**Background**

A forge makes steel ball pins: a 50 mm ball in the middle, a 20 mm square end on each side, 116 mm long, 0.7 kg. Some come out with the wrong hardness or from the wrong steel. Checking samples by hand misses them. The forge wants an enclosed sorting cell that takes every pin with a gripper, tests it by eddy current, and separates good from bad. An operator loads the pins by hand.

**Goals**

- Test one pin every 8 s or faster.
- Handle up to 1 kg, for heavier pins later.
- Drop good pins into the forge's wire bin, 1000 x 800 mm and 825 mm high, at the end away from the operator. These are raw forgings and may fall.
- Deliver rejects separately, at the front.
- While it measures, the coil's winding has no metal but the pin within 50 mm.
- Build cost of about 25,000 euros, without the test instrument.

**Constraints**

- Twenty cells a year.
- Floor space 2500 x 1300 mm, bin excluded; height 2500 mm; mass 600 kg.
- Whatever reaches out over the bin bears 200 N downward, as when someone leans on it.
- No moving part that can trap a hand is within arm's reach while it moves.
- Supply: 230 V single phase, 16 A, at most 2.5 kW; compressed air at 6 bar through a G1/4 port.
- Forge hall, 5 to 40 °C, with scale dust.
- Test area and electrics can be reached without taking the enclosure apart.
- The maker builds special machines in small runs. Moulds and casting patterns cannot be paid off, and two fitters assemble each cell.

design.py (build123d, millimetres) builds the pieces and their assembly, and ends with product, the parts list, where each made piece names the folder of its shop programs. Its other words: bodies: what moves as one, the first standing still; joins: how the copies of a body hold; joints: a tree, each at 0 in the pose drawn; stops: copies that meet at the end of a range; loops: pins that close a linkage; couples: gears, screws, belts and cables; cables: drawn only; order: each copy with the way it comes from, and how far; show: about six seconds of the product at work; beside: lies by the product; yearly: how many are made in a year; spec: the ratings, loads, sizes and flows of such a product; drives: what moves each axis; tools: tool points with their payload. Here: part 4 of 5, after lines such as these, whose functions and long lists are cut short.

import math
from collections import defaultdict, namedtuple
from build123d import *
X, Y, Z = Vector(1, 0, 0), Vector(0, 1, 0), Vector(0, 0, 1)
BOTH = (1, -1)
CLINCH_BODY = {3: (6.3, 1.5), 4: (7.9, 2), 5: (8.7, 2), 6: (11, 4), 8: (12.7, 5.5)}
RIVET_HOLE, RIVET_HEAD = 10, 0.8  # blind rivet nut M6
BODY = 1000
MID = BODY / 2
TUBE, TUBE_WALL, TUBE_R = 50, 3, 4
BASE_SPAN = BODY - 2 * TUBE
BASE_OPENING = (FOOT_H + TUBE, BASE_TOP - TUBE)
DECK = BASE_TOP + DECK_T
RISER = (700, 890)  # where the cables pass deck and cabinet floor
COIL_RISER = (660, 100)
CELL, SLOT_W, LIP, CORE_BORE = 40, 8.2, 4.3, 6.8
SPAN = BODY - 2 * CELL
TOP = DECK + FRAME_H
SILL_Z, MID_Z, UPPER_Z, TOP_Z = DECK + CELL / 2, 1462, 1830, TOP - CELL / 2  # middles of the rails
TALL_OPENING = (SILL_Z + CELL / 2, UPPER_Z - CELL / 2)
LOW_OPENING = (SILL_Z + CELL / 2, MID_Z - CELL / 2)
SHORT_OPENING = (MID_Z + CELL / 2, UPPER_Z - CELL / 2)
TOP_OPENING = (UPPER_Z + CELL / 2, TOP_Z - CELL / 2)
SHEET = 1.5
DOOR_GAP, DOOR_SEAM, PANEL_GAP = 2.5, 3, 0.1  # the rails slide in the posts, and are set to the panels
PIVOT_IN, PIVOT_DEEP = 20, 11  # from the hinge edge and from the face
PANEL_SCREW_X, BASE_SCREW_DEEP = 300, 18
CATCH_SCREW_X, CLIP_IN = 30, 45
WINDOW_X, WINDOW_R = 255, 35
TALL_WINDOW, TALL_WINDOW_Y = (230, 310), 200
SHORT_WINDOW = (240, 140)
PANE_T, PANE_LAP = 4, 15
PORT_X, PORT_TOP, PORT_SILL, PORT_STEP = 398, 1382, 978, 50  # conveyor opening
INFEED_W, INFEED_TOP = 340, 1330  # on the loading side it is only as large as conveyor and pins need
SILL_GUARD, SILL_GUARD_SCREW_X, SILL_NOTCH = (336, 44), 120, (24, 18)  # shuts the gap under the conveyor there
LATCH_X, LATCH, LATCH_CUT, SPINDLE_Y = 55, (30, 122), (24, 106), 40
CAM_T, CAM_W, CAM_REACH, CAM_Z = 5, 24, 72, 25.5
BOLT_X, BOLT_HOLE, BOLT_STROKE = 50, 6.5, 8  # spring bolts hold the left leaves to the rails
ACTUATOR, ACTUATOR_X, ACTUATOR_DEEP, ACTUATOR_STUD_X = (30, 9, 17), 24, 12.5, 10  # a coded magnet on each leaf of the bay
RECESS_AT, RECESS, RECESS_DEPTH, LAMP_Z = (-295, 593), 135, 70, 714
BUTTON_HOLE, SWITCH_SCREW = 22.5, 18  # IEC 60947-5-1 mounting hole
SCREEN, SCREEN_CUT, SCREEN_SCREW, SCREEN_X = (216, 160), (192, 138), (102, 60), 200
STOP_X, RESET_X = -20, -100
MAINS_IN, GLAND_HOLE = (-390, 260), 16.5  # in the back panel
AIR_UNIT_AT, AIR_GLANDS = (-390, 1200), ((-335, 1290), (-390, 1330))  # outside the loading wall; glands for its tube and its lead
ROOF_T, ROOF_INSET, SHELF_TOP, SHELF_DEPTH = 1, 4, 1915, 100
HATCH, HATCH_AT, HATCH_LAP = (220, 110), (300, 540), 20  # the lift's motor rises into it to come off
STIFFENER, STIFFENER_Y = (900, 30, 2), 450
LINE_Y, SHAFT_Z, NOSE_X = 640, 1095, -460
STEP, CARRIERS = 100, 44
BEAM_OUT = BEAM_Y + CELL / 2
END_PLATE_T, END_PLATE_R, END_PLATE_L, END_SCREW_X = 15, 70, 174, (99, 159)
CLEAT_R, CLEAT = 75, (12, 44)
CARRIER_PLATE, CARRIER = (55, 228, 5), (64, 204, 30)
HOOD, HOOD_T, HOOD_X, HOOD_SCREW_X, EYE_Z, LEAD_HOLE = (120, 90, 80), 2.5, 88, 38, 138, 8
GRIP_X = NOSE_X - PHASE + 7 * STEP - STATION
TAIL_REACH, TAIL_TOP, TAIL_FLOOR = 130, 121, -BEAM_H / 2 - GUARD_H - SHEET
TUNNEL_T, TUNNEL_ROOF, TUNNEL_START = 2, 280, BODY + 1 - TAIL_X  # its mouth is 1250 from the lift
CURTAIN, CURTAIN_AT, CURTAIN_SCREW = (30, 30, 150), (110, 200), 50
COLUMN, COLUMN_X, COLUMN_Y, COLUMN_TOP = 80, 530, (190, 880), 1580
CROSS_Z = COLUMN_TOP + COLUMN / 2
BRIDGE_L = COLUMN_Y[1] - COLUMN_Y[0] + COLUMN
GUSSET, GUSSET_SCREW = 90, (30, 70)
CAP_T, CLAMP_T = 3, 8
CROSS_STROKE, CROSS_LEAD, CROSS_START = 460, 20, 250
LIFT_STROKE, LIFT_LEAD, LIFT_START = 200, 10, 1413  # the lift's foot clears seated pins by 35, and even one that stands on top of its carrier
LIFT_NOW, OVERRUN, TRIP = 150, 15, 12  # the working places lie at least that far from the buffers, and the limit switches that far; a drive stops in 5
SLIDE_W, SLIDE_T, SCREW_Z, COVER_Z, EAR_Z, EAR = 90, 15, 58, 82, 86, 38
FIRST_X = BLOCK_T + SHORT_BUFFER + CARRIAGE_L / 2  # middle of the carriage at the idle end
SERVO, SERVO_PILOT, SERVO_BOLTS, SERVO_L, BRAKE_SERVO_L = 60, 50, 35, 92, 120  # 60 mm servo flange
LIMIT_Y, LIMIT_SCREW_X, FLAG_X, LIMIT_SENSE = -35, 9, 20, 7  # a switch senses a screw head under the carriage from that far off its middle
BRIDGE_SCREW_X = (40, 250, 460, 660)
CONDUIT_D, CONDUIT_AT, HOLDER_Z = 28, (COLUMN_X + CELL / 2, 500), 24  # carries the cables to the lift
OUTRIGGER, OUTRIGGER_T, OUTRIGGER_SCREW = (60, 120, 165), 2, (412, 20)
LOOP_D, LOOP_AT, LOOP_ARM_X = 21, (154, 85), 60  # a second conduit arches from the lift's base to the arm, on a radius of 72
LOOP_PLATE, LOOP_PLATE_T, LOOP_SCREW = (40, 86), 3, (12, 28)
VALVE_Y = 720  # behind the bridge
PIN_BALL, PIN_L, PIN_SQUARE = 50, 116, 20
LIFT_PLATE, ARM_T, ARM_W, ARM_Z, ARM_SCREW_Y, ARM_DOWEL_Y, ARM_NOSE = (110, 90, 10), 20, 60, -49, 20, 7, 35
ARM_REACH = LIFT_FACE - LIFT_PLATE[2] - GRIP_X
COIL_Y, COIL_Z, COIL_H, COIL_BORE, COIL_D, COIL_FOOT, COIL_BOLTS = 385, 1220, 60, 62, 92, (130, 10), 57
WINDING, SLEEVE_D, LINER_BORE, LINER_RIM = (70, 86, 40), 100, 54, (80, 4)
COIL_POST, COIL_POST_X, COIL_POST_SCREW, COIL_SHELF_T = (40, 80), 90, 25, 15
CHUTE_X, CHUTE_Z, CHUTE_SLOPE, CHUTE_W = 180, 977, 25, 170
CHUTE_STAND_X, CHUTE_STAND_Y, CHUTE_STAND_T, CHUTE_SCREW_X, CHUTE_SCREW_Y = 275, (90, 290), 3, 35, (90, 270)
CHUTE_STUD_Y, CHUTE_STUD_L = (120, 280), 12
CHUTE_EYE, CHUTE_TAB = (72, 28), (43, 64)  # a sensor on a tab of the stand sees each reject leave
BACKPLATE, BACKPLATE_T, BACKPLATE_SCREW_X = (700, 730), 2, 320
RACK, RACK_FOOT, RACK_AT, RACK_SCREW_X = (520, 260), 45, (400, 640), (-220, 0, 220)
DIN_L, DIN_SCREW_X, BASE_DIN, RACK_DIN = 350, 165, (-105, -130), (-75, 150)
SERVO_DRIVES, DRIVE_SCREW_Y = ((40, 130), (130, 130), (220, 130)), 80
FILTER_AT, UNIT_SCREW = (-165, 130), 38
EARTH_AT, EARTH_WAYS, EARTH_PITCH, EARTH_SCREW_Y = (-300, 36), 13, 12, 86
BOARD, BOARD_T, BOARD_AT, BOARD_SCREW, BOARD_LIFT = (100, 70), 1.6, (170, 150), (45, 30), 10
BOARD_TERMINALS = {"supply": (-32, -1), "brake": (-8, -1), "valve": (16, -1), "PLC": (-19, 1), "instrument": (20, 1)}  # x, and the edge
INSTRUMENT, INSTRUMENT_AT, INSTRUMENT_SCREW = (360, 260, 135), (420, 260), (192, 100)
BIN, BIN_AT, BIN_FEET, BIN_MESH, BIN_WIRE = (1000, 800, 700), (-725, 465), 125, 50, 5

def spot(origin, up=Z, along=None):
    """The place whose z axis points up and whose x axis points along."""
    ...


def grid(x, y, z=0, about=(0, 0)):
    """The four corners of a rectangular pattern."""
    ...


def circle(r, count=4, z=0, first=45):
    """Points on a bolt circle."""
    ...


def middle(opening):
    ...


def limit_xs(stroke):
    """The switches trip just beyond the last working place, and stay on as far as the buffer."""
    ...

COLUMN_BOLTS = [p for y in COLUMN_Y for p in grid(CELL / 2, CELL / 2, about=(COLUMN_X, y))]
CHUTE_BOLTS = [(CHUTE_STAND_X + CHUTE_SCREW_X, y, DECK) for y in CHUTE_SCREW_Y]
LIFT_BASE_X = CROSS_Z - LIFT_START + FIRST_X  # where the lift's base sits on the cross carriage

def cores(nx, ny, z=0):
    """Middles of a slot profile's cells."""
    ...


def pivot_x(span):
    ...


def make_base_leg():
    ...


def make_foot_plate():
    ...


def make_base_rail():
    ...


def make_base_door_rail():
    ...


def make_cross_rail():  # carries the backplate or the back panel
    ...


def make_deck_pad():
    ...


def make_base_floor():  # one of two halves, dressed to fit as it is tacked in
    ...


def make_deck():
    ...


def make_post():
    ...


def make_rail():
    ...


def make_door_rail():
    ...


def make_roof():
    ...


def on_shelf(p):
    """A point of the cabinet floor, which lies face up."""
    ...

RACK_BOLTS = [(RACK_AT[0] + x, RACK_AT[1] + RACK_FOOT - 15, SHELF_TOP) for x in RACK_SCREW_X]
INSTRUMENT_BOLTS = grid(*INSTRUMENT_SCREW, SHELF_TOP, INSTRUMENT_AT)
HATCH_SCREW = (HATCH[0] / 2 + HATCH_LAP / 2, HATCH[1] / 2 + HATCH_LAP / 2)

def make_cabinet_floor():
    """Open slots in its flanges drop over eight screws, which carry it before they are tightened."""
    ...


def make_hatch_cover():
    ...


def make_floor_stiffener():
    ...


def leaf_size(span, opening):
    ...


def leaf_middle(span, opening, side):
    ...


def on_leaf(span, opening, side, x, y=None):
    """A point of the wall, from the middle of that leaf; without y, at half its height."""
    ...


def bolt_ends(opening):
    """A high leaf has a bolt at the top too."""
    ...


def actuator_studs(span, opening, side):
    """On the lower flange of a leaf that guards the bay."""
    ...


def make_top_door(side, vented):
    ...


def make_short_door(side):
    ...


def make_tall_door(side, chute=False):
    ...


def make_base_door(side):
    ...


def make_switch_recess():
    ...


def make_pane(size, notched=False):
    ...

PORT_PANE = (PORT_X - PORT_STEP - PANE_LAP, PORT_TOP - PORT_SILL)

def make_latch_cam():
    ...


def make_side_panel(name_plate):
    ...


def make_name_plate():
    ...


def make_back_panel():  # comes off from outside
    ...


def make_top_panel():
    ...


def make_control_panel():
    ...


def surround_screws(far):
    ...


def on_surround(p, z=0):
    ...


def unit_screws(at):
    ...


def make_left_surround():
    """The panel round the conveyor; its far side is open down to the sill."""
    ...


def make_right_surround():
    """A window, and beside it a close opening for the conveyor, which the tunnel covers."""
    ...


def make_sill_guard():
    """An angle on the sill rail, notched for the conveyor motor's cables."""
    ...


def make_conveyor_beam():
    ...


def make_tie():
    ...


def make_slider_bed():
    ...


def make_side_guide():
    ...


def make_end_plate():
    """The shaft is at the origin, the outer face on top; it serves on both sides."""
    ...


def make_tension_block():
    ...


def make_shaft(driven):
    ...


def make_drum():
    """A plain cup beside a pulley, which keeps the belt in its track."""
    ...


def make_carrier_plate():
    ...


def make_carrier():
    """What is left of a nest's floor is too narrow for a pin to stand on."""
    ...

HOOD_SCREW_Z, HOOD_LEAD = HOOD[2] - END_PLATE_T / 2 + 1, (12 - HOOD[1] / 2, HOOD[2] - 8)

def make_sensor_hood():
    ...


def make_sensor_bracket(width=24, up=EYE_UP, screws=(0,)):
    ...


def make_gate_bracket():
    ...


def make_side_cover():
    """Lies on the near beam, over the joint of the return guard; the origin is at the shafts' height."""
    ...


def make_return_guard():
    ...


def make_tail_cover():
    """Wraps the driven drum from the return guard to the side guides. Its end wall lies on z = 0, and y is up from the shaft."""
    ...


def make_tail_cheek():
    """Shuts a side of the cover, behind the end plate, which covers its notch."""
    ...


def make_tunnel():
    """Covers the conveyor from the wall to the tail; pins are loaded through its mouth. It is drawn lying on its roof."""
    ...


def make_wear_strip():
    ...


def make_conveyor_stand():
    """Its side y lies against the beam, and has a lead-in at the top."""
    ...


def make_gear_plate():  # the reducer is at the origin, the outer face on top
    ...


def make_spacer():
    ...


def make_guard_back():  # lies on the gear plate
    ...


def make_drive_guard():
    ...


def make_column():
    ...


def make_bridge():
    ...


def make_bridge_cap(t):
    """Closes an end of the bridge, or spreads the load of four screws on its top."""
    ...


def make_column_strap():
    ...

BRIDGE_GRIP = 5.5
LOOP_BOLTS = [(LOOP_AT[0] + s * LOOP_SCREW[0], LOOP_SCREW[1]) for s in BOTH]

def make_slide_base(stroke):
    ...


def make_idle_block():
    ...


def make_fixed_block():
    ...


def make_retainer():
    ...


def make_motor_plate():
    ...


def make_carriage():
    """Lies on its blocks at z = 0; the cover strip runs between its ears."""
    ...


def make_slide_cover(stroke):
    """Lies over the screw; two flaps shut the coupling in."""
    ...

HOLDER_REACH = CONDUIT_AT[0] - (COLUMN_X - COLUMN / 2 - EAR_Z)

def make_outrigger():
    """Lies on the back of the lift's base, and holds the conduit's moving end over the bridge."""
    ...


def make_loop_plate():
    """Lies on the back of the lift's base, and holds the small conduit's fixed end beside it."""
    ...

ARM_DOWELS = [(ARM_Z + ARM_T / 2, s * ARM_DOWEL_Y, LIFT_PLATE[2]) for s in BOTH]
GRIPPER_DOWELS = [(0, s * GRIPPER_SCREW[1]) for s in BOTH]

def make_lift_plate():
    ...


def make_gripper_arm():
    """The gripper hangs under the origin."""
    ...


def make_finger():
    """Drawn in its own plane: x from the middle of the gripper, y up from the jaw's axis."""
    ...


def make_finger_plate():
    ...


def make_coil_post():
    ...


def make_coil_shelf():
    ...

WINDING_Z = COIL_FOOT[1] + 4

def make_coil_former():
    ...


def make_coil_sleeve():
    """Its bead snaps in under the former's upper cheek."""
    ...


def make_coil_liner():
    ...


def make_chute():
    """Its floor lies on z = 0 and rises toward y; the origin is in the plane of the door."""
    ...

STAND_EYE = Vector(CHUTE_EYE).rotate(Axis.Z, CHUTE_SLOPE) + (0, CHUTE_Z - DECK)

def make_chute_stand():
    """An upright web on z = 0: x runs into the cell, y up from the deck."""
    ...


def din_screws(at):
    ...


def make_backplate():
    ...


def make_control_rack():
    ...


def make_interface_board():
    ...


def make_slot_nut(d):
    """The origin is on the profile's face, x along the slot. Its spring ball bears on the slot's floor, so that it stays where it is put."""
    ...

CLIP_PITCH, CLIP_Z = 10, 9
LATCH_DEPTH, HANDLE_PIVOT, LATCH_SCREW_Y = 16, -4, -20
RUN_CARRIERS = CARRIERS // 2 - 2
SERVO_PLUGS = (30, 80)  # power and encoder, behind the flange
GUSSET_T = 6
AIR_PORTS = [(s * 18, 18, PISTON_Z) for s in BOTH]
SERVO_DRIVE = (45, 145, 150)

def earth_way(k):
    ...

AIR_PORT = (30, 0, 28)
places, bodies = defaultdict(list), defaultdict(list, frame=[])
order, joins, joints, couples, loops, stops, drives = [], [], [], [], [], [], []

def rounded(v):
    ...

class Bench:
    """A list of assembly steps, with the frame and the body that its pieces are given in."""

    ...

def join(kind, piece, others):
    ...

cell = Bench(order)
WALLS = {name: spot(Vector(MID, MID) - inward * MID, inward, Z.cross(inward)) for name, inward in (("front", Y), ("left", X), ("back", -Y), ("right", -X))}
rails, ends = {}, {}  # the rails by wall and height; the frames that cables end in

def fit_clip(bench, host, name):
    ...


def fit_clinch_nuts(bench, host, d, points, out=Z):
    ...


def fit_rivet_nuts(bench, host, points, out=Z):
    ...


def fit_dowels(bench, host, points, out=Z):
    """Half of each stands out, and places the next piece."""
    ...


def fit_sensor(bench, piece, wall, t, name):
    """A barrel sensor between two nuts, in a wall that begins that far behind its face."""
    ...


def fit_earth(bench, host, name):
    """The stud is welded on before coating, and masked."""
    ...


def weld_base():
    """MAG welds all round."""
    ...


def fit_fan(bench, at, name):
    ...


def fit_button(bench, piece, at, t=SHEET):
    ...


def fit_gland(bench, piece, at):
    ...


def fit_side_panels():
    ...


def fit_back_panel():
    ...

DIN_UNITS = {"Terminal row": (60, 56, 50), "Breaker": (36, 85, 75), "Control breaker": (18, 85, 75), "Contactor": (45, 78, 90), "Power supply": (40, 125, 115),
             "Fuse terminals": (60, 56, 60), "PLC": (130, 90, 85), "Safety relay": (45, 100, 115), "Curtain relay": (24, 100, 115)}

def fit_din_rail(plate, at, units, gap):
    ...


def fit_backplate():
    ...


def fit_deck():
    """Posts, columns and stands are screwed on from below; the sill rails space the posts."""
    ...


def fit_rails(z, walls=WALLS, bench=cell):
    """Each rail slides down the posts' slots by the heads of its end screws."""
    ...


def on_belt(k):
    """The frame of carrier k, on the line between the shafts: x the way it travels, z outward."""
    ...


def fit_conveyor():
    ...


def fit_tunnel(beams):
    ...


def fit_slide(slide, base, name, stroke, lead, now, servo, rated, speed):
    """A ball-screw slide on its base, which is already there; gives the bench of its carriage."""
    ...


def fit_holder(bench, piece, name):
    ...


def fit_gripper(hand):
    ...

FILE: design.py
def fit_gantry(columns):
    where = spot((COLUMN_X, middle(COLUMN_Y), CROSS_Z), Y, -X)
    bridge = cell.aside("bridge").profile("Bridge", where, BRIDGE_L)
    cell.put("Clamp plate", *[(COLUMN_X, y, COLUMN_TOP + COLUMN) for y in COLUMN_Y])
    cell.screws("Cap screw", 8, 100, [(x, y, COLUMN_TOP + COLUMN + CLAMP_T) for x, y, _ in COLUMN_BOLTS])
    for s, column, y in zip(BOTH, columns, COLUMN_Y):
        cap = cell.at(spot((COLUMN_X, y - s * COLUMN / 2, CROSS_Z), -Y * s, X))
        cap.put("Bridge cap", travel=30)
        cap.screws("Button screw", 8, 12, cores(2, 2, CAP_T))
        corner = cell.at(spot((COLUMN_X - CELL / 2, y + s * COLUMN / 2, COLUMN_TOP), -Z, Y * s))
        corner.put("Gusset")
        corner.via(Z * GUSSET).slot_screws(bridge, "Button screw", 8, 16, [(x, 0, 0) for x in GUSSET_SCREW], Z, GUSSET_T)
        corner.via(X * GUSSET).slot_screws(column, "Button screw", 8, 16, [(0, 0, z) for z in GUSSET_SCREW], X, GUSSET_T)
    valve = ends["valve"] = cell.at(spot((COLUMN_X + COLUMN / 2, VALVE_Y, CROSS_Z + CELL / 2), X, Y))
    valve.put("Air valve")
    valve.slot_screws(bridge, "Button screw", 4, 14, unit_screws((0, 0)), Z, 4)
    cross = cell.at(spot((COLUMN_X - COLUMN / 2, CROSS_START - FIRST_X, CROSS_Z), -X, Y))
    base = cross.put("Cross base")
    cross.slot_screws(bridge, "Cap screw", 6, 16, [(x, s * CELL / 2, 0) for x in BRIDGE_SCREW_X for s in BOTH], Z, BRIDGE_GRIP)
    saddle = fit_slide(cross, base, "cross", CROSS_STROKE, CROSS_LEAD, LINE_Y - CROSS_START, "Servo", 350, 600)
    lift = saddle.at(spot((0, LIFT_BASE_X, EAR_Z), Z, -Y))
    base = lift.put("Lift base")
    lift.screws("Cap screw", 6, 30, grid(EAR, EAR, SLIDE_T, (LIFT_BASE_X, 0)))
    outrigger = lift.at(spot((OUTRIGGER_SCREW[0], 0, 0), -Z, X))
    bracket, clip = outrigger.aside("outrigger", Z, 30), spot((OUTRIGGER[1], 0, HOLDER_REACH), X, Z)
    fit_clinch_nuts(bracket.at(clip), bracket.put("Outrigger"), 6, [(0, 0, -OUTRIGGER_T)], -Z)
    fit_holder(bracket.at(clip), "Conduit holder", ("conduit", "moving"))
    outrigger.screws("Button screw", 5, 12, [(0, s * OUTRIGGER_SCREW[1], OUTRIGGER_T) for s in BOTH])
    bracket = lift.aside("loop plate", -Z, 45)
    fit_clinch_nuts(bracket, bracket.put("Loop plate", (0, 0, -LOOP_PLATE_T)), 6, [(*LOOP_AT, -LOOP_PLATE_T)], -Z)
    fit_holder(bracket.at(spot(LOOP_AT, Z, -Y)), "Small conduit holder", ("loop", "fixed"))
    lift.screws("Button screw", 5, 12, [(*p, -LOOP_PLATE_T) for p in LOOP_BOLTS], -Z)
    top = ends["conduit", "fixed"] = cell.at(Pos(*CONDUIT_AT, COLUMN_TOP + COLUMN))
    top.put("Conduit holder")
    top.slot_screws(bridge, "Button screw", 6, 12, [(0, 0, 0)], Z, 4)
    head = fit_slide(lift, base, "lift", LIFT_STROKE, LIFT_LEAD, LIFT_NOW, "Brake servo", 700, 400).at(Pos(0, 0, EAR_Z))
    grip = spot((ARM_Z, 0, LIFT_PLATE[2] + ARM_REACH), X, -Z)
    arm = head.aside("arm")
    fit_dowels(arm, arm.put("Lift plate"), ARM_DOWELS)
    bar = arm.put("Gripper arm", grip)
    arm.screws("Sunk screw", 6, 25, [(ARM_Z + ARM_T / 2, s * ARM_SCREW_Y, 0) for s in BOTH], -Z)
    fit_dowels(arm.at(grip), bar, GRIPPER_DOWELS, -Z)
    fit_holder(arm.at(grip * spot((LOOP_ARM_X, ARM_W / 2, ARM_T / 2), Y, -X)), "Small conduit holder", ("loop", "moving"))
    head.screws("Cap screw", 6, 20, grid(EAR, EAR, LIFT_PLATE[2]))
    fit_gripper(head.at(grip))


def fit_coil():
    coil = ends["coil"] = cell.at(Pos(GRIP_X, COIL_Y, COIL_Z))
    coil.put("Coil shelf", (0, 0, -COIL_SHELF_T))
    coil.put("Long nylon screw", *[(COIL_POST_X, s * COIL_POST_SCREW, 0) for s in BOTH])
    wound = coil.aside("coil")
    former, winding = wound.put("Coil former"), wound.add("Coil winding", (0, 0, WINDING_Z))
    wound.steps.append({"put": winding, "in_place": "wound"})
    join("linked", former, winding)
    join("snap", former, wound.put("Coil sleeve", (0, 0, COIL_FOOT[1]), travel=COIL_H))
    coil.put("Nylon screw", *circle(COIL_BOLTS, z=COIL_FOOT[1]))
    join("rests", former, coil.put("Coil liner", travel=COIL_H + 10))


def fit_chute():
    """Two wing nuts free the chute, which then pulls out through its door."""
    stand = cell.at(spot((CHUTE_STAND_X, 0, DECK), X, Y)).aside("chute stand", Y)
    stand.put("Chute stand")
    fit_sensor(stand.at(Pos(STAND_EYE - Z * 7)), "Chute sensor", 7, CHUTE_STAND_T, "chute sensor")
    cell.screws("Button screw", 6, 12, [(x, y, z + CHUTE_STAND_T) for x, y, z in CHUTE_BOLTS])
    slope = cell.at(Pos(CHUTE_X, 0, CHUTE_Z) * Rot(CHUTE_SLOPE, 0, 0))
    chute = slope.aside("chute", Z, 30)
    trough = chute.put("Chute")
    join("press", trough, chute.put("Clinch stud", *[spot((0, y, SHEET), -Z) for y in CHUTE_STUD_Y], travel=20))
    join("glue", trough, chute.put("Reflector", spot((-CHUTE_W / 2, *CHUTE_EYE), -X), way=-X, travel=10))
    slope.put("Wing nut", *[spot((0, y, -CHUTE_STAND_T), -Z) for y in CHUTE_STUD_Y], way=-Z, travel=20)


def screw_panel(name, opening, lower=(PANEL_SCREW_X, -PANEL_SCREW_X)):
    wall = cell.at(WALLS[name])
    for z, s, xs in ((opening[0], 1, lower), (opening[1], -1, (PANEL_SCREW_X, -PANEL_SCREW_X))):
        wall.via(Y * s * (70 if opening == TOP_OPENING else 30), Z * 60).slot_screws(rails[name, z - s * CELL / 2], "Button screw", 6, 12, [(x, z, CELL / 2) for x in xs], Y * s, PANEL_GAP + SHEET)


SURROUNDS = (("left", 1), ("right", -1))


def fit_air_unit(surround, sheet):
    """Outside, where its bowl is drained and its gauge read."""
    fit_clinch_nuts(surround, sheet, 4, unit_screws(on_surround(AIR_UNIT_AT, SHEET)))
    unit = ends["air unit"] = surround.at(spot(on_surround(AIR_UNIT_AT), -Z, -X))
    unit.put("Air unit")
    unit.screws("Button screw", 4, 8, unit_screws((0, 0, 4)))
    for at in AIR_GLANDS:
        fit_gland(surround, "Wall gland", on_surround(at))


def fit_surrounds():
    for name, far in SURROUNDS:
        surround = cell.at(WALLS[name] * Pos(0, middle(LOW_OPENING), 0)).aside(name + " surround", Y, TOP - DECK)
        sheet = surround.put(name.capitalize() + " surround")
        x = -far * (PORT_STEP + PORT_X + PANE_LAP) / 2
        join("glue", sheet, surround.put("Port pane", (x, (PORT_SILL + PORT_TOP) / 2 - middle(LOW_OPENING), SHEET)))
        if name == "right":
            fit_air_unit(surround, sheet)
    fit_rails(MID_Z, ("left", "right"))
    for name, far in SURROUNDS:
        screw_panel(name, LOW_OPENING, surround_screws(far))


def fit_cabinet():
    for name, wall in WALLS.items():
        cell.at(wall).slot_screws(rails[name, UPPER_Z], "Button screw", 6, 12, [(s * PANEL_SCREW_X, UPPER_Z, CELL) for s in BOTH], Z, PANEL_GAP + SHEET)
    shelf = cell.aside("cabinet floor", Z, TOP - UPPER_Z + 50)
    under = shelf.at(spot((MID, MID, SHELF_TOP), -Z, X))
    floor = under.put("Cabinet floor")
    join("weld", floor, shelf.put("Floor stiffener", (MID, STIFFENER_Y, SHELF_TOP)))
    fit_earth(shelf.at(Pos(800, 780, SHELF_TOP)), floor, "cabinet floor")
    fit_clinch_nuts(under, floor, 6, [Vector(on_shelf(p)) + Z * SHEET for p in RACK_BOLTS + INSTRUMENT_BOLTS])
    join("snap", floor, shelf.put("Floor grommet", *[(*p, SHELF_TOP) for p in (RISER, COIL_RISER)]))
    for s in BOTH:
        fit_clip(shelf.at(Pos(MID - s * (pivot_x(SPAN) - CLIP_IN), 130, SHELF_TOP)), floor, ("cabinet clip", s))
    hatch = under.at(Pos(*on_shelf(HATCH_AT)))
    fit_clinch_nuts(hatch, floor, 5, grid(*HATCH_SCREW), -Z)
    hatch.put("Hatch cover", (0, 0, SHEET))
    hatch.screws("Button screw", 5, 8, grid(*HATCH_SCREW, 2 * SHEET))
    rack = cell.at(spot((*RACK_AT, SHELF_TOP), -Y, X)).aside("rack", Y, TOP - SHELF_TOP)
    sheet = rack.put("Control rack")
    fit_clinch_nuts(rack, sheet, 4, din_screws(RACK_DIN), -Z)
    fit_clinch_nuts(rack, sheet, 3, grid(*BOARD_SCREW, about=BOARD_AT), -Z)
    face = ends["rack"] = rack.at(Pos(0, 0, BACKPLATE_T))
    fit_din_rail(face, RACK_DIN, ("Fuse terminals", "PLC", "Safety relay", "Curtain relay"), 15)
    face.put("Board pillar", *grid(*BOARD_SCREW, about=BOARD_AT))
    face.put("Interface board", (*BOARD_AT, BOARD_LIFT))
    face.screws("Button screw", 3, 6, grid(*BOARD_SCREW, BOARD_LIFT + BOARD_T, BOARD_AT))
    cell.screws("Button screw", 6, 10, [(x, y, z + BACKPLATE_T) for x, y, z in RACK_BOLTS])
    cell.put("Eddy current instrument", (*INSTRUMENT_AT, SHELF_TOP), travel=TOP - SHELF_TOP)
    cell.screws("Button screw", 6, 10, [(x, y, z + 3) for x, y, z in INSTRUMENT_BOLTS])


def fit_panels():
    for name in ("right", "back"):
        cell.at(WALLS[name]).put("Top panel", (0, middle(TOP_OPENING), 0), way=-Z)
        screw_panel(name, TOP_OPENING)
    control = cell.at(WALLS["right"] * Pos(0, middle(SHORT_OPENING), 0)).aside("control panel", -Z, 70)
    control.put("Control panel")
    control.put("Touch panel", (SCREEN_X, 0), way=-Z)
    control.screws("Button screw", 4, 6, grid(*SCREEN_SCREW, SHEET, (SCREEN_X, 0)))
    ends["screen"] = control.at(Pos(SCREEN_X, 0))
    fit_button(control, "Stop button", (STOP_X, 0))
    fit_button(control, "Reset button", (RESET_X, 0))
    screw_panel("right", SHORT_OPENING)


DOOR_OPEN, CHUTE_DOOR_OPEN, HANDLE_OUT = 128, 17, 35  # the chute's door opens as far as the others once the chute is out


def fit_latch(door, name):
    """The handle swings out of its housing, and then turns the cam a quarter."""
    spindle, handle = door.at(Pos(0, SPINDLE_Y, 0), name + " latch"), door.at(body=name + " handle")
    door.step(door.add("Latch housing") + spindle.add("Latch spindle") + handle.add("Latch handle"), -Z, 40)
    door.put("Latch clamp", (0, LATCH_SCREW_Y, 0))
    door.screws("Button screw", 4, 10, [(0, LATCH_SCREW_Y, LATCH_DEPTH + 2)])
    spindle.joint(spindle.body, "hinge", door.body, (0, 0, LATCH_DEPTH / 2), -Z, range=[0, 90], after={handle.body: HANDLE_OUT})
    spindle.joint(handle.body, "hinge", spindle.body, (0, 0, HANDLE_PIVOT), X, range=[0, HANDLE_OUT], holds_by="hand")  # the unit's own catch holds it in, and its spring throws it out
    return spindle


def fit_bolt(bench, body, travel):
    """Gives its joint's value when it is drawn back."""
    unit = bench.add("Bolt barrel") + bench.at(body=body).add("Bolt pin")
    bench.step(unit, Z, travel)
    bench.joint(body, "slide", bench.body, (0, 0, 0), Z, range=[0, BOLT_STROKE], holds_by=unit)
    return {body: BOLT_STROKE}


def fit_doors(name, wall_name, span, opening, pieces, catch_piece, hanging):
    """A pair of leaves on pivot screws, against a magnetic catch: the left is bolted to the rails, the right latched to the left."""
    wall, size = cell.at(WALLS[wall_name]), MID - span / 2
    hosts = [rails[wall_name, z - s * size / 2] for z, s in zip(opening, BOTH)]
    for host, z, s in zip(hosts, opening, BOTH):
        bushes = wall.put("Pivot bush", *[spot((k * pivot_x(span), z, PIVOT_DEEP), Y * s) for k in BOTH], way=Y * s, travel=15)
        join("press", getattr(host, "name", host), bushes)
    s = -1 if hanging else 1
    stop = ends[name + " catch"] = wall.at(spot((0, opening[hanging] - s * size / 2, size), Z, X * s)).via(Y * 80)
    seats = [(k * CATCH_SCREW_X, 0, 0) for k in BOTH]
    if size == TUBE:
        fit_rivet_nuts(stop, hosts[hanging], seats)
        catch = stop.put(catch_piece, (0, 0, RIVET_HEAD), travel=30)
        stop.screws("Button screw", 6, 20, [(x, y, RIVET_HEAD + 8) for x, y, _ in seats])
    else:
        catch = stop.put(catch_piece, travel=20)
        stop.slot_screws(hosts[hanging], "Cap screw", 6, 18, seats, Z, 8)
    latched, bolted = {name + " handle": HANDLE_OUT, name + " latch": 90}, {name + " right door": 90}
    for side, piece in zip(BOTH, pieces):
        body = f"{name} {'left' if side > 0 else 'right'} door"
        w, h = leaf_size(span, opening)
        hung = wall.at(Pos(*leaf_middle(span, opening, side)), body)
        round_chute = [-Z * 25, (-Z * 200).rotate(Axis.X, -CHUTE_SLOPE)] if piece == "Chute door" else None
        door = hung.aside(body, -Z, 120, round_chute)
        sheet, pivot = door.put(piece), side * (w / 2 - PIVOT_IN)
        if opening == BASE_OPENING and side < 0:  # the recess is tacked behind the door before it is coated
            recess = ends["main switch"] = door.at(spot((*on_leaf(span, opening, side, *RECESS_AT), SHEET + RECESS_DEPTH), -Z, X))
            join("weld", sheet, recess.put("Switch recess", way=-Z))
            recess.put("Switch handle", (0, 0, SHEET), travel=90)
            recess.put("Main switch", spot((0, 0, 0), -Z, X), way=-Z)
            recess.screws("Button screw", 4, 14, grid(SWITCH_SCREW, SWITCH_SCREW, -4), -Z)
            fit_button(door, "Lamp", on_leaf(span, opening, side, RECESS_AT[0], LAMP_Z))
        if opening == BASE_OPENING:
            fit_earth(door.at(Pos(pivot, 100 - h / 2, SHEET)), sheet, body)
        for k in BOTH:
            fit_clinch_nuts(door, sheet, 6, [(pivot, k * (h / 2 - SHEET), PIVOT_DEEP)], -Y * k)
        bolts = {k: Vector(on_leaf(span, opening, side, BOLT_X)[0], k * (h / 2 - SHEET), PIVOT_DEEP) for k in bolt_ends(opening) if side > 0}
        for k, at in bolts.items():
            fit_clinch_nuts(door, sheet, 8, [at], -Y * k)
        if studs := actuator_studs(span, opening, side):
            join("press", sheet, door.put("Actuator stud", *[spot(p, Y) for p in studs], way=-Y, travel=20))
            door.put("Door actuator", spot((studs[0] + studs[1]) / 2 + Y * SHEET, Y, X), way=Y, travel=20)
            door.put("Actuator nut", *[spot(p + Y * (SHEET + ACTUATOR[1]), Y) for p in studs], way=Y, travel=10)
        x = on_leaf(span, opening, side, side * WINDOW_X)[0]
        if opening == TALL_OPENING:  # panes are bonded with acrylic foam tape, whose thickness is left out
            for k in BOTH:
                join("glue", sheet, door.put("Chute pane" if piece == "Chute door" and k < 0 else "Tall pane", (x, k * TALL_WINDOW_Y, SHEET)))
        if opening == SHORT_OPENING:
            join("glue", sheet, door.put("Short pane", (x, 0, SHEET)))
        if piece.startswith("Vent"):
            fit_fan(door, (0, 0), body + " fan")
        if piece.startswith("Vent") or piece == "Base door right":
            fit_clip(door.at(Pos(pivot - side * CLIP_IN, -60 if opening == BASE_OPENING else -40, SHEET)), sheet, body + " clip")
        if side < 0:
            spindle = fit_latch(door.at(Pos(*on_leaf(span, opening, side, -LATCH_X))), name)
            spindle = Bench(order, spindle.frame, spindle.body).via(*((-X * 150, Z * 80, -Y * 100) if opening == TALL_OPENING else (Z * 40,)))
        for k in BOTH:
            reach = hung.via(*[-Y * k * 60] * (opening == TOP_OPENING), Z * 110, *[-Y * (h - 400)] * (name == "back" and k > 0))  # the last leaf is reached through the conveyor's opening
            if name == "back" and side > 0:
                reach = hung.via(-Y * k * 40, Z * 40, -X * 600)
            reach.put("Pivot screw", spot((pivot, k * (h / 2 - SHEET - 4), PIVOT_DEEP), -Y * k), way=-Y * k, travel=22)
        for k, at in bolts.items():
            bolted |= fit_bolt(hung.via(Z * 30, -X * 150).at(spot(at - Y * k * CLINCH_BODY[8][1], -Y * k)), f"{name} {'upper' if k > 0 else 'lower'} bolt", 80 if opening == TOP_OPENING else 45)
        most = CHUTE_DOOR_OPEN if piece == "Chute door" else DOOR_OPEN
        hung.joint(body, "hinge", "frame", (pivot, 0, PIVOT_DEEP), -Y * side, range=[0, most], after=latched if side < 0 else latched | bolted)
        stops.append({"joint": body, "at": 0, "between": [sheet, catch]})
    spindle.put("Latch cam", (0, 0, CAM_Z), travel=15)
    spindle.put("Cam washer", (0, 0, CAM_Z + CAM_T), travel=15)
    spindle.screws("Button screw", 5, 10, [(0, 0, CAM_Z + CAM_T + 1.2)])


def fit_roof():
    cell.put("Roof", (MID, MID, TOP))
    for name, wall in WALLS.items():
        cell.at(wall).slot_screws(rails[name, TOP_Z], "Button screw", 6, 12, [(s * PANEL_SCREW_X, TOP, CELL / 2) for s in BOTH], Y, ROOF_T)


def load_work():
    row, top = ends["line"].at(on_belt(CARRIERS // 2 + 2), "upper run"), CLEAT_R + CARRIER_PLATE[2]
    infeed = Bench(order, row.frame, row.body)
    for k in reversed(range(1, RUN_CARRIERS)):
        if infeed.point((k * STEP, 0, 0)).X > BODY + STEP:
            infeed.via(-X * (k * STEP + 2 * TAIL_REACH)).put("Ball pin", (k * STEP, 0, top + PIN_L / 2))
    ends["plug"] = cell.at(spot((MID + MAINS_IN[0], BODY + 200, 26), Y))
    ends["plug"].put("Mains plug", way=Z)
    cell.put("Bin", BIN_AT, way=-Y, travel=100)


def drop_empty(steps):
    """Profiles that take no nuts need no step for them."""
    steps[:] = [step for step in steps if step.get("put") != []]
    for step in steps:
        drop_empty(step.get("steps", []))


weld_base()
fit_doors("base", "front", BASE_SPAN, BASE_OPENING, ("Base door left", "Base door right"), "Base catch", True)
fit_side_panels()
fit_back_panel()
fit_backplate()
gantry_columns = fit_deck()
conveyor_beams = fit_conveyor()
fit_coil()
fit_chute()
fit_gantry(gantry_columns)
fit_surrounds()
fit_tunnel(conveyor_beams)
fit_rails(UPPER_Z)
fit_cabinet()
fit_rails(TOP_Z)
fit_panels()
fit_doors("front top", "front", SPAN, TOP_OPENING, ("Vent door left", "Vent door right"), "Catch", True)
fit_doors("side top", "left", SPAN, TOP_OPENING, ("Top door left", "Top door right"), "Catch", True)
fit_doors("short", "left", SPAN, SHORT_OPENING, ("Short door left", "Short door right"), "Door switch", False)
fit_doors("front", "front", SPAN, TALL_OPENING, ("Chute door", "Tall door right"), "Door switch", False)
fit_doors("back", "back", SPAN, TALL_OPENING, ("Tall door left", "Tall door right"), "Door switch", False)
fit_roof()
load_work()
drop_empty(order)


# Cables and tubes
# Their ties are left off, and the loops at doors and slides are cut longer than drawn, for the whole travel

End = namedtuple("End", "body at out clear")
CORD, SIGNAL, MOTOR, ENCODER, EARTH, AIR = "black rubber", "#55585c plastic", "#e8751a plastic", "#2f9a48 plastic", "#b9c81e plastic", "#2f7fd0 plastic"
LANE_PITCH, TERMINAL_Z = 8, 32
LANES = sorted(((i * LANE_PITCH, j * LANE_PITCH) for i in range(-3, 4) for j in range(-3, 4) if math.hypot(i, j) < 3.7), key=lambda p: math.hypot(*p))
PAST_PLATE, BASE_TRUNK, LOW_TRUNK, HIGH_TRUNK, ON_DECK = MID + BACKPLATE[0] / 2 + 35, 760, SHELF_TOP + 50, SHELF_TOP + 260, DECK + 20


def end(bench, at, out, clear=30):
    """Where a cable leaves a part, and how far it runs straight."""
    return End(bench.body, bench.point(at), Vector(bench.way(out)), clear)


def span(start, *legs):
    """From one end to another. A leg is an axis with the coordinate to go to, or an axis alone, to come level with the far end."""
    *legs, far = legs
    goal, corners = far.at + far.out * far.clear, [start.at, start.at + start.out * start.clear]
    for leg in legs:
        axis, to = leg if isinstance(leg, tuple) else (leg, goal.dot(leg))
        corners.append(corners[-1] + axis * (to - corners[-1].dot(axis)))
    path = [start.at]
    for p in corners[1:] + [goal, far.at]:
        if len(path) > 1 and (p - path[-1]).cross((path[-1] - path[-2]).normalized()).length < 0.01:
            path.pop()
        path.append(p)
    return start.body, path


def lay(d, finish, *spans, r=None):
    """Corners get the radius r, or four diameters, where there is room; between two spans the cable hangs free."""
    through = []
    for body, path in spans:
        runs = [b - a for a, b in zip(path, path[1:])]
        room = [run.length / (1 if k in (0, len(runs) - 1) else 2) - 0.5 for k, run in enumerate(runs)]
        stations = [(path[0], runs[0])]
        for k, (before, after) in enumerate(zip(runs, runs[1:])):
            cut = min((r or 4 * d) * math.tan(math.radians(before.get_angle(after)) / 2), room[k], room[k + 1])
            stations += [(path[k + 1] - before.normalized() * cut, before), (path[k + 1] + after.normalized() * cut, after)]
        through += [[body, rounded(p), rounded(way.normalized())] for p, way in stations + [(path[-1], runs[-1])]]
    cables.append({"d": d, "finish": finish, "through": through})


def terminal(name, x, side, clear=30, z=TERMINAL_Z):
    """On top of a unit on the rail, or under it."""
    return end(ends[name], (x, side * DIN_UNITS[name.split("-")[0]][1] / 2, z), Y * side, clear)


def on_plate(at, offset, out, clear=30):
    return end(ends["backplate"], Vector(at) + Vector(offset), out, clear)


def earth_bar(k, side=-1, clear=20):
    return on_plate(EARTH_AT, (side * 6, earth_way(k), 7), X * side, clear)


def drive_plug(k, x, y, clear=40):
    return on_plate(SERVO_DRIVES[k], (x, y, SERVO_DRIVE[2] + 12), Z, clear)


def drive_top(k, x, z=110, clear=25):
    """Safe torque off and the limit inputs are at z = 110, the logic's supply at 130."""
    return on_plate(SERVO_DRIVES[k], (x, SERVO_DRIVE[1] / 2 + 12, z), Y, clear)


def servo_plug(name, k, clear=40):
    return end(ends[name + " servo"], (0, SERVO / 2 + 12, -SERVO_PLUGS[k]), Y, clear)


def board_terminal(name, clear=25):
    x, side = BOARD_TERMINALS[name]
    return end(ends["rack"], (BOARD_AT[0] + x, BOARD_AT[1] + side * (BOARD[1] / 2 - 1), BOARD_LIFT + 3), Y * side, clear)


class Lane:
    """A cable's place in the bundle that rises behind the conveyor."""
    taken = 0

    def __init__(self):
        self.dx, self.dy = LANES[Lane.taken]
        self.x, self.y = (X, RISER[0] + self.dx), (Y, RISER[1] + self.dy)
        Lane.taken += 1

    def from_base(self):
        return (Z, BASE_TRUNK + self.dx), (X, PAST_PLATE + self.dy), self.y, self.x

    def to_rack(self, side=-1):
        return (Z, (LOW_TRUNK if side < 0 else HIGH_TRUNK) + self.dy), Y, X

    def to_unit(self, name, x, side=-1):
        return *self.to_rack(side), terminal(name, x, side, 15, TERMINAL_Z + self.dx / 2)


def over_hinge(frame_clip, door, k=0):
    """The ends of the loop at a door's hinge, in two clips: on the frame, and on the door."""
    return end(ends[frame_clip], (k * CLIP_PITCH, -10, CLIP_Z), Y, 40), end(ends[door + " clip"], (-k * CLIP_PITCH, -10, CLIP_Z), Y, 45)

def wire_earth():
    def lug(name):
        return end(ends["earth", name], (0, 20, 3.5), Y, 20)

    lay(4, EARTH, span(terminal("Terminal row", -24, 1), Z, earth_bar(0, 1)))
    for k, (name, *legs) in enumerate((("frame", X, Y), ("left panel", X, Y), ("back panel", X, Y), ("right panel", (X, 135), Y, X), ("deck", X, Z))):
        lay(4, EARTH, span(earth_bar(k + 1), *legs, lug(name)))
    lay(4, EARTH, span(earth_bar(6, 1, 44), Y, X, terminal("Power supply", -12, 1, z=80)))
    for k, at in enumerate(SERVO_DRIVES):
        lay(4, EARTH, span(earth_bar(7 + k, 1, 36 - 8 * k), Y, Z, X, on_plate(at, (0, -SERVO_DRIVE[1] / 2, 110), -Y, 45 + 8 * k)))
    lay(4, EARTH, span(earth_bar(10, 1), on_plate(FILTER_AT, (-30, -30, TERMINAL_Z), -X, 20)))
    lay(4, EARTH, span(earth_bar(12, 1), *Lane().from_base(), (Z, LOW_TRUNK), X, Z, lug("cabinet floor")))
    for side in ("left", "right"):
        fixed, moving = lug(side + " hinge"), lug(f"base {side} door")
        lay(4, EARTH, (fixed.body, [fixed.at, fixed.at + Z * 130]), (moving.body, [moving.at + Z * 10, moving.at]))


def wire_base():
    switch, filter_out = ends["main switch"], on_plate(FILTER_AT, (0, 45, TERMINAL_Z), Y, 45)
    lay(9, CORD, span(end(ends["plug"], (0, 0, 0), -Z, 100), (Z, MAINS_IN[1]), Y, X, terminal("Terminal row", 0, -1)))
    door_ends = (end(switch, (0, 27, -30), Y), end(switch, (0, -27, -42), -Y), end(ends["Lamp-1"], (0, 0, 45), Z, 79))
    for k, (d, start) in enumerate(((7, terminal("Terminal row", 0, 1, 40)), (7, terminal("Breaker", 0, -1, 85)), (5, terminal("Control breaker", -4, 1, 40)))):
        fixed, moving = over_hinge("base clip", "base right door", k - 1)
        lay(d, CORD, span(start, (Y, 330 + 12 * k), X, Z, fixed), span(moving, Y, Z, X, door_ends[k]))
    lay(7, CORD, span(terminal("Breaker", -3, 1), on_plate(FILTER_AT, (-6, -45, TERMINAL_Z), -Y)))
    lay(7, CORD, span(filter_out, X, terminal("Contactor", 0, 1)))
    lay(6, CORD, span(on_plate(FILTER_AT, (-10, 45, TERMINAL_Z), Y, 60), (Y, 370), X, Z, Y, terminal("Control breaker", 0, -1)))
    lay(6, CORD, span(terminal("Control breaker", 4, 1, 70), X, terminal("Power supply", 0, 1)))
    lay(7, CORD, span(terminal("Contactor", 0, -1), terminal("Contactor-2", 0, -1)))
    for k in range(3):
        lay(6, CORD, span(terminal("Contactor-2", 12 - 12 * k, 1, 45 + 10 * k), Y, X, drive_plug(k, 0, -45, 50)))
    lay(4, SIGNAL, span(terminal("Power supply", 6, -1, 55, 70), (X, 585), Y, Z, X, drive_top(0, -15, 130)))
    for k in range(2):
        lay(5, ENCODER, span(drive_plug(k, 8, 53, 25), drive_plug(k + 1, -8, 53, 25)))
        lay(4, SIGNAL, span(drive_top(k, 15, 130, 15), drive_top(k + 1, -15, 130, 15)))
    lay(3, CORD, span(terminal("Power supply", -12, -1, 90), (X, 70), Y, Z, end(ends["left fan"], (0, -60, 30), -Y)))
    lay(3, CORD, span(terminal("Power supply", 12, -1, 90), (X, 930), Y, X, end(ends["right fan"], (0, -60, 30), -Y)))
    lane = Lane()
    socket = end(cell, (INSTRUMENT_AT[0] + 140, INSTRUMENT_AT[1] + INSTRUMENT[1] / 2, LOW_TRUNK), Y, 60)
    lay(7, CORD, span(terminal("Control breaker", 0, 1, z=48), *lane.from_base(), Z, Y, socket))
    lane = Lane()
    lay(6, CORD, span(terminal("Power supply", 0, -1, 40), (Y, 380), (X, 575), *lane.from_base(), *lane.to_unit("Fuse terminals", 0)))
    lane = Lane()
    lay(5, ENCODER, span(drive_plug(0, -8, 53, 25), *lane.from_base(), *lane.to_unit("PLC", 54, 1)))
    for k, name in enumerate(("Contactor", "Contactor-2")):  # coil and mirror contact
        lane = Lane()
        lay(5, SIGNAL, span(terminal(name, 14, 1, z=60), *lane.from_base(), *lane.to_unit("Safety relay", 8 * k - 18, 1)))
    for k, unit in enumerate((("Curtain relay", 0), ("Safety relay", -2), ("Safety relay", 6))):  # safe torque off
        lane = Lane()
        lay(4, SIGNAL, span(drive_top(k, -15), *lane.from_base(), *lane.to_unit(*unit, 1)))


def pipe_air():
    unit, valve = ends["air unit"], ends["valve"]
    (tube_y, tube_z), (lead_y, lead_z) = [(MID - x, z) for x, z in AIR_GLANDS]
    lay(8, AIR, span(end(unit, (-AIR_PORT[0], 0, AIR_PORT[2]), -X, AIR_GLANDS[0][0] - AIR_UNIT_AT[0] - AIR_PORT[0]), (X, BODY + 80), (Z, tube_z), X, Z, end(valve, (28, 0, 22), X)))
    lane = Lane()
    lay(4, SIGNAL, span(end(unit, (0, 65, 28), Y, 25), (X, BODY + 65), (Z, lead_z), (X, BODY - 100), lane.y, lane.x, *lane.to_unit("Safety relay", 16)))
    for s in BOTH:
        lane = Lane()
        lay(4, SIGNAL, span(end(valve, (0, s * 75, 19), Y * s), lane.x, lane.y, *lane.to_rack(), board_terminal("valve")))


def wire_conveyor():
    notch = LOW_OPENING[0] + SILL_GUARD[1] - SILL_NOTCH[1] / 2
    for k, (d, finish) in enumerate(((7, MOTOR), (5, ENCODER))):
        lane = Lane()
        lay(d, finish, span(drive_plug(0, 0, 38 * k, 60 + 10 * k), *lane.from_base(), (Z, notch), (Y, LINE_Y - 5 + 10 * k), (X, BODY + 80), servo_plug("conveyor", k)))
    y, z = BEAM_OUT + HOOD[2] + 1 - HOOD_LEAD[1], SHAFT_Z + END_PLATE_R + HOOD[1] / 2 + HOOD_LEAD[0]
    for k, (e, s) in enumerate(((-1, 1), (1, 1), (-1, -1), (1, -1))):
        lane, tail = Lane(), end(ends["eye", e, s], (0, 0, 35), Z, 14)
        inside = ((X, tail.at.X - e * 50), (Z, z), (Y, LINE_Y + s * y))
        if (e, s) == (-1, 1):  # out at the front, and over the hood
            front, rear, top = NOSE_X + HOOD_X - HOOD[0] / 2 - 20, NOSE_X + HOOD_X + HOOD[0] / 2 + 20, z + HOOD[1] + 4
            inside += ((X, front), (Z, top), (X, rear), (Z, z), (Y, LINE_Y + y + 22))
            lay(6.5, CORD, ("frame", [Vector(x, LINE_Y + y, level) for x, level in ((front, z + 20), (front, top), (rear, top), (rear, z + 20))]), r=20)  # its sleeve
        across = (lane.x,) if s > 0 else (lane.x, (Z, ON_DECK + 5 * k))
        lay(3, CORD, span(tail, *inside, *across, lane.y, *lane.to_unit("PLC", -54 + 12 * k)), r=20)
    lane = Lane()
    lay(3, CORD, span(end(ends["home switch"], (0, 0, 55), Z, 20), lane.x, lane.y, *lane.to_unit("PLC", -6)))
    for x, name, clear, *legs in ((6, ("gate", 1), 10), (18, ("gate", -1), 20, (Z, ON_DECK + 20)), (30, "chute sensor", 30, (Z, ON_DECK + 25), (Y, 330))):
        lane = Lane()
        lay(3, CORD, span(end(ends[name], (0, 0, 35), Z, clear), *legs, lane.x, lane.y, *lane.to_unit("PLC", x)))
    inside = INFEED_TOP - 12  # along the tunnel, and in through the wall
    starts = [(end(ends["curtain", s], (-s * CURTAIN[0] / 2, inside - SHAFT_Z - CURTAIN_AT[1], CURTAIN[1] / 2), -X * s), ("Curtain relay", 6 * s)) for s in BOTH]
    starts.append((end(ends["Stop button-1"], (0, 0, 45), Z, SHAFT_Z + TUNNEL_ROOF + TUNNEL_T - 45 - inside), ("Safety relay", 8)))
    for k, (start, unit) in enumerate(starts):
        lane = Lane()
        lay(4, SIGNAL, span(start, (X, BODY - 55 - 8 * k), (Z, PORT_TOP + 40), lane.y, lane.x, *lane.to_unit(*unit)))


def conduit_ends(x, z):
    """Where a cable enters the conduit on the bridge, and leaves it on the outrigger."""
    fixed, moving = ends["conduit", "fixed"], ends["conduit", "moving"]
    return end(fixed, (x, -20, HOLDER_Z + z), Y, 100), end(moving, (x, -20, HOLDER_Z - z), Y, 70)


def loop_ends(across, up):
    """Where a cable enters the small conduit beside the lift, and where on the arm."""
    fixed, moving = ends["loop", "fixed"], ends["loop", "moving"]
    return end(fixed, (-across, 40, HOLDER_Z + up), -Y, 70), end(moving, (across, 20, HOLDER_Z - up), -Y, 35)


def wire_gantry():
    for k, (d, finish) in enumerate(((7, MOTOR), (5, ENCODER))):
        lane = Lane()
        lay(d, finish, span(drive_plug(1, 0, 38 * k, 80 + 10 * k), *lane.from_base(), (Z, CROSS_Z - 110 - 10 * k), (Y, 952), X, Y, servo_plug("cross", k)))
    for k, x in enumerate(limit_xs(CROSS_STROKE)):
        switch = end(ends["cross"], (x, LIMIT_Y - 6, SLIDE_T + 3), -Y, 50 + 5 * k)
        lay(3, CORD, span(drive_top(1, 12 + 6 * k), *Lane().from_base(), Z, (Y, 820), X, Y, switch))
    fixed, moving = conduit_ends(0, 0)
    lay(CONDUIT_D, "black plastic", span(End(fixed.body, fixed.at + Y * 60, -Y, 20), fixed._replace(clear=20)), span(moving._replace(clear=20), End(moving.body, moving.at + Y * 45, -Y, 20)))
    fixed, moving = loop_ends(0, 0)
    lay(LOOP_D, "black plastic", (fixed.body, [fixed.at - Z * 52, fixed.at]), (moving.body, [moving.at, moving.at - Z * 30]))
    ring = [p[:2] for p in circle(8, 7)]

    def carried(d, finish, place, source, legs, *rest):
        """Along the bridge and through the conduit."""
        fixed, moving = conduit_ends(*place)
        lay(d, finish, span(*source, Z, (Y, 790 + place[0]), X, fixed), span(moving, *legs), *rest)

    def from_rack(*to):
        """The way down from a terminal in the cabinet."""
        lane = Lane()
        start = to[0] if len(to) == 1 else lane.to_unit(*to)[-1]
        return start, (Z, LOW_TRUNK + lane.dy), lane.x, lane.y

    for k, (d, finish, place) in enumerate(((7, MOTOR, (0, 0)), (5, ENCODER, ring[0]))):
        carried(d, finish, place, (drive_plug(2, 0, 38 * k, 100 + 10 * k), *Lane().from_base()), (Y, servo_plug("lift", k)))
    carried(4, SIGNAL, ring[1], from_rack(board_terminal("brake")), (Y, end(ends["lift servo"], (0, SERVO / 2, 15 - BRAKE_SERVO_L), Y, 60)))
    for k, x in enumerate(limit_xs(LIFT_STROKE)):
        switch = end(ends["lift"], (x, LIMIT_Y - 6, SLIDE_T + 3), -Y, 20 + 5 * k)
        carried(3, CORD, ring[2 + k], (drive_top(2, 12 + 6 * k), *Lane().from_base()), ((X, 470 - 10 * k), Y, X, switch))
    for k, (port, place) in enumerate(zip([Vector(p) + Y * 14 for p in AIR_PORTS] + [(0, 15, -36)], ((2, 3.3), (2, -3.3), (-4, 0)))):
        source = (end(ends["valve"], (12 - 24 * k, 0, 42), Z, 40 + 10 * k),) if k < 2 else from_rack("PLC", 54)
        fixed, moving = loop_ends(*place)
        on_arm = span(moving, Z, X, end(ends["gripper"], port, Y, 10))
        carried(*((6, AIR) if k < 2 else (3, CORD)), ring[4 + k], source, (X, Z, fixed), on_arm)


def wire_cabinet():
    for k, (name, s, legs) in enumerate((("short", 1, ((Y, 935),)), ("front", -1, ()), ("back", 1, ()))):
        lane = Lane()
        lay(4, SIGNAL, span(end(ends[name + " catch"], (s * 40, 0, 4), X * s), *legs, lane.x, lane.y, *lane.to_unit("Safety relay", 8 * k - 16)))
    for k, (name, deep, *unit) in enumerate((("Stop button-2", 45, "Safety relay", 12), ("Reset button-1", 45, "Safety relay", 19), ("screen", 32, "PLC", 30))):
        lane = Lane()
        lay(5, SIGNAL, span(end(ends[name], (0, 0, deep), Z, 110 - deep + 10 * k), lane.y, lane.x, *lane.to_unit(*unit, 1)))
    for k, far in enumerate((terminal("PLC", -54, 1), terminal("Safety relay", 0, 1, z=70), terminal("Curtain relay", 0, 1, z=70))):
        lay(4, SIGNAL, span(terminal("Fuse terminals", 24 - 12 * k, 1, 50 + 10 * k), Y, X, far))
    lay(4, SIGNAL, span(terminal("Safety relay", 12, -1, 20, 70), terminal("Curtain relay", 0, -1, 20, 70)))
    lay(4, SIGNAL, span(terminal("Curtain relay", 6, 1, 45, 55), X, terminal("PLC", 54, 1, 20, 55)))
    lay(4, SIGNAL, span(terminal("Safety relay", -8, 1, 30, 55), X, terminal("PLC", 42, 1, 20, 55)))
    lay(4, SIGNAL, span(terminal("Safety relay", 6, -1, 85, BOARD_LIFT + 3), X, board_terminal("supply")))
    lay(6, SIGNAL, span(terminal("PLC", 0, 1, 105, BOARD_LIFT + 3), X, board_terminal("PLC")))
    lay(5, SIGNAL, span(board_terminal("instrument", 40), Y, X, Z, end(cell, (INSTRUMENT_AT[0] + 80, INSTRUMENT_AT[1] + INSTRUMENT[1] / 2, LOW_TRUNK + 40), Y)))
    socket = end(cell, (INSTRUMENT_AT[0] + 140, INSTRUMENT_AT[1] - INSTRUMENT[1] / 2 - 10, SHELF_TOP + 45), -Y, 20)
    lay(5, CORD, span(socket, (X, COIL_RISER[0]), Z, Y, end(ends["coil"], (WINDING[1] / 2, 0, (COIL_H + COIL_FOOT[1]) / 2), X)))
    for s, door in zip(BOTH, ("front top left door", "front top right door")):
        fixed, moving = over_hinge(("cabinet clip", s), door)
        to_fan = span(moving, Z, end(ends[door + " fan"], (s * 60, 0, 30), X * s, 60))
        lay(3, CORD, span(terminal("Fuse terminals", -18 - 6 * s, -1, 75), (Y, 500), X, (Y, 300), Z, fixed), to_fan)
    earth_post = end(cell, (INSTRUMENT_AT[0] + 165, INSTRUMENT_AT[1] + INSTRUMENT[1] / 2, LOW_TRUNK + 40), Y)
    lay(4, EARTH, span(earth_bar(11, 1, 28), *Lane().from_base(), Z, Y, earth_post))


def wire_conveyor_brake():
    """Out through the sill guard's notch, above the motor's other two cables."""
    lane, brake = Lane(), end(ends["conveyor servo"], (0, SERVO / 2, 15 - BRAKE_SERVO_L), Y, 40)
    down = (Z, LOW_TRUNK + lane.dy), lane.x, lane.y, (Z, LOW_OPENING[0] + SILL_GUARD[1] - 3)
    lay(4, SIGNAL, span(board_terminal("brake"), *down, (X, RISER[0] + 50), (Y, LINE_Y), (X, BODY + 80), brake))


# 230 V 16 A: cord, terminal row, main switch, breaker C16, line filter. From there:
#   two contactors in series, and three servo drives of 2.8 A, 10 A peak, each with a motor and an encoder cable of its own;
#   the control breaker C4, with the lamp, the instrument and the 24 V supply.
# Earth: terminal row, earth bar, a screw in the deck, and a stud each on frame, the base's panels and doors, and the cabinet floor. Each drive, the line filter,
#   the 24 V supply and the instrument have a lead from the bar, and the motors have it from their drives.
#   The upper doors and panels carry 24 V at most, and no mains cable lies on them.
# 24 V 5 A, about 4.3 A drawn: the drives' logic, which stays on through a stop; two base fans; through fuse terminals, PLC and touch panel, both relays,
#   interface board, two cabinet fans, sensors. In base and cabinet, one fan blows in and the other out.
#   Drives: each slide's two limit switches go to its own drive. Over the last 30 mm down, the lift creeps and its force is limited to 80 N.
#   PLC inputs: three light barriers, chute sensor, home switch, the gripper's reed switches, the state of both relays. Its fieldbus runs through the three drives.
#   Interface board: brakes of lift and conveyor (0.3 A each, clamped at 18 V so that they fall in at once) and the valve's two coils (0.1 A) by MOSFETs; trigger, pass and fail of the
#   instrument by optocouplers.
#   Safety relay: two stop buttons and three door switches in two channels; the reset button, in series with both contactors' mirror contacts. At once it bids the drives
#   brake, and drops the dump valve and the board's supply, so that both brakes fall in; 0.1 s later it drops both channels of safe torque off, and both contactors.
#   Curtain relay: a hand in the tunnel's mouth drops the conveyor's safe torque off, in series with the safety relay.
#   The PLC lets the conveyor's brake fall in whenever that drive is off.
# Air, 5 to 6 bar: filter-regulator with dump valve outside the wall, 5/2 valve on the bridge, two 6 mm tubes to the gripper. The valve stays as it is without current,
#   and its check valves keep the grip when the air is dumped.
cables = []
wire_base()
wire_earth()
pipe_air()
wire_conveyor()
wire_gantry()
wire_cabinet()
wire_conveyor_brake()


def copies(name, piece):
    return [place * piece for place in places[name]]


if __name__ == "__main__":
    assembly = Compound(children=[
        *copies("Base leg", make_base_leg()),  # Base leg
        *copies("Foot plate", make_foot_plate()),  # Foot plate
        *copies("Base rail", make_base_rail()),  # Base rail
        *copies("Base door rail", make_base_door_rail()),  # Base door rail
        *copies("Cross rail", make_cross_rail()),  # Cross rail
        *copies("Deck pad", make_deck_pad()),  # Deck pad
        *copies("Base floor", make_base_floor()),  # Base floor
        *copies("Deck", make_deck()),  # Deck
        *copies("Post", make_post()),  # Post
        *copies("Rail", make_rail()),  # Rail
        *copies("Door rail", make_door_rail()),  # Door rail
        *copies("Roof", make_roof()),  # Roof
        *copies("Cabinet floor", make_cabinet_floor()),  # Cabinet floor
        *copies("Vent door left", make_top_door(1, True)),  # Vent door left
        *copies("Vent door right", make_top_door(-1, True)),  # Vent door right
        *copies("Top door left", make_top_door(1, False)),  # Top door left
        *copies("Top door right", make_top_door(-1, False)),  # Top door right
        *copies("Short door left", make_short_door(1)),  # Short door left
        *copies("Short door right", make_short_door(-1)),  # Short door right
        *copies("Chute door", make_tall_door(1, chute=True)),  # Chute door
        *copies("Tall door left", make_tall_door(1)),  # Tall door left
        *copies("Tall door right", make_tall_door(-1)),  # Tall door right
        *copies("Base door left", make_base_door(1)),  # Base door left
        *copies("Base door right", make_base_door(-1)),  # Base door right
        *copies("Switch recess", make_switch_recess()),  # Switch recess
        *copies("Tall pane", make_pane(TALL_WINDOW)),  # Tall pane
        *copies("Chute pane", make_pane(TALL_WINDOW, notched=True)),  # Chute pane
        *copies("Short pane", make_pane(SHORT_WINDOW)),  # Short pane
        *copies("Port pane", make_pane(PORT_PANE)),  # Port pane
        *copies("Latch cam", make_latch_cam()),  # Latch cam
        *copies("Left side panel", make_side_panel(name_plate=True)),  # Left side panel
        *copies("Right side panel", make_side_panel(name_plate=False)),  # Right side panel
        *copies("Name plate", make_name_plate()),  # Name plate
        *copies("Back panel", make_back_panel()),  # Back panel
        *copies("Top panel", make_top_panel()),  # Top panel
        *copies("Control panel", make_control_panel()),  # Control panel
        *copies("Left surround", make_left_surround()),  # Left surround
        *copies("Right surround", make_right_surround()),  # Right surround
        *copies("Conveyor beam", make_conveyor_beam()),  # Conveyor beam
        *copies("Tie", make_tie()),  # Tie
        *copies("Slider bed", make_slider_bed()),  # Slider bed
        *copies("Side guide", make_side_guide()),  # Side guide
        *copies("End plate", make_end_plate()),  # End plate
        *copies("Tension block", make_tension_block()),  # Tension block
        *copies("Nose shaft", make_shaft(driven=False)),  # Nose shaft
        *copies("Drive shaft", make_shaft(driven=True)),  # Drive shaft
        *copies("Drum", make_drum()),  # Drum
        *copies("Carrier plate", make_carrier_plate()),  # Carrier plate
        *copies("Carrier", make_carrier()),  # Carrier
        *copies("Sensor hood", make_sensor_hood()),  # Sensor hood
        *copies("Sensor bracket", make_sensor_bracket()),  # Sensor bracket
        *copies("Return guard", make_return_guard()),  # Return guard
        *copies("Wear strip", make_wear_strip()),  # Wear strip
        *copies("Conveyor stand", make_conveyor_stand()),  # Conveyor stand
        *copies("Gear plate", make_gear_plate()),  # Gear plate
        *copies("Spacer", make_spacer()),  # Spacer
        *copies("Guard back", make_guard_back()),  # Guard back
        *copies("Drive guard", make_drive_guard()),  # Drive guard
        *copies("Column", make_column()),  # Column
        *copies("Bridge", make_bridge()),  # Bridge
        *copies("Bridge cap", make_bridge_cap(CAP_T)),  # Bridge cap
        *copies("Column strap", make_column_strap()),  # Column strap
        *copies("Cross base", make_slide_base(CROSS_STROKE)),  # Cross base
        *copies("Lift base", make_slide_base(LIFT_STROKE)),  # Lift base
        *copies("Idle block", make_idle_block()),  # Idle block
        *copies("Fixed block", make_fixed_block()),  # Fixed block
        *copies("Retainer", make_retainer()),  # Retainer
        *copies("Motor plate", make_motor_plate()),  # Motor plate
        *copies("Carriage", make_carriage()),  # Carriage
        *copies("Cross cover", make_slide_cover(CROSS_STROKE)),  # Cross cover
        *copies("Lift cover", make_slide_cover(LIFT_STROKE)),  # Lift cover
        *copies("Outrigger", make_outrigger()),  # Outrigger
        *copies("Lift plate", make_lift_plate()),  # Lift plate
        *copies("Gripper arm", make_gripper_arm()),  # Gripper arm
        *copies("Finger", make_finger()),  # Finger
        *copies("Coil post", make_coil_post()),  # Coil post
        *copies("Coil shelf", make_coil_shelf()),  # Coil shelf
        *copies("Coil former", make_coil_former()),  # Coil former
        *copies("Coil sleeve", make_coil_sleeve()),  # Coil sleeve
        *copies("Coil liner", make_coil_liner()),  # Coil liner
        *copies("Chute", make_chute()),  # Chute
        *copies("Chute stand", make_chute_stand()),  # Chute stand
        *copies("Backplate", make_backplate()),  # Backplate
        *copies("Control rack", make_control_rack()),  # Control rack
        *copies("Interface board", make_interface_board()),  # Interface board
        *copies("Clamp plate", make_bridge_cap(CLAMP_T)),  # Clamp plate
        *copies("Floor stiffener", make_floor_stiffener()),  # Floor stiffener
        *copies("Hatch cover", make_hatch_cover()),  # Hatch cover
        *copies("Sill guard", make_sill_guard()),  # Sill guard
        *copies("Gate bracket", make_gate_bracket()),  # Gate bracket
        *copies("Side cover", make_side_cover()),  # Side cover
        *copies("Tail cover", make_tail_cover()),  # Tail cover
        *copies("Tail cheek", make_tail_cheek()),  # Tail cheek
        *copies("Tunnel", make_tunnel()),  # Tunnel
        *copies("Loop plate", make_loop_plate()),  # Loop plate
        *copies("Finger plate", make_finger_plate()),  # Finger plate
        *copies("Slot nut M4", make_slot_nut(4)),  # Slot nut M4
        *copies("Slot nut M6", make_slot_nut(6)),  # Slot nut M6
        *copies("Slot nut M8", make_slot_nut(8)),  # Slot nut M8
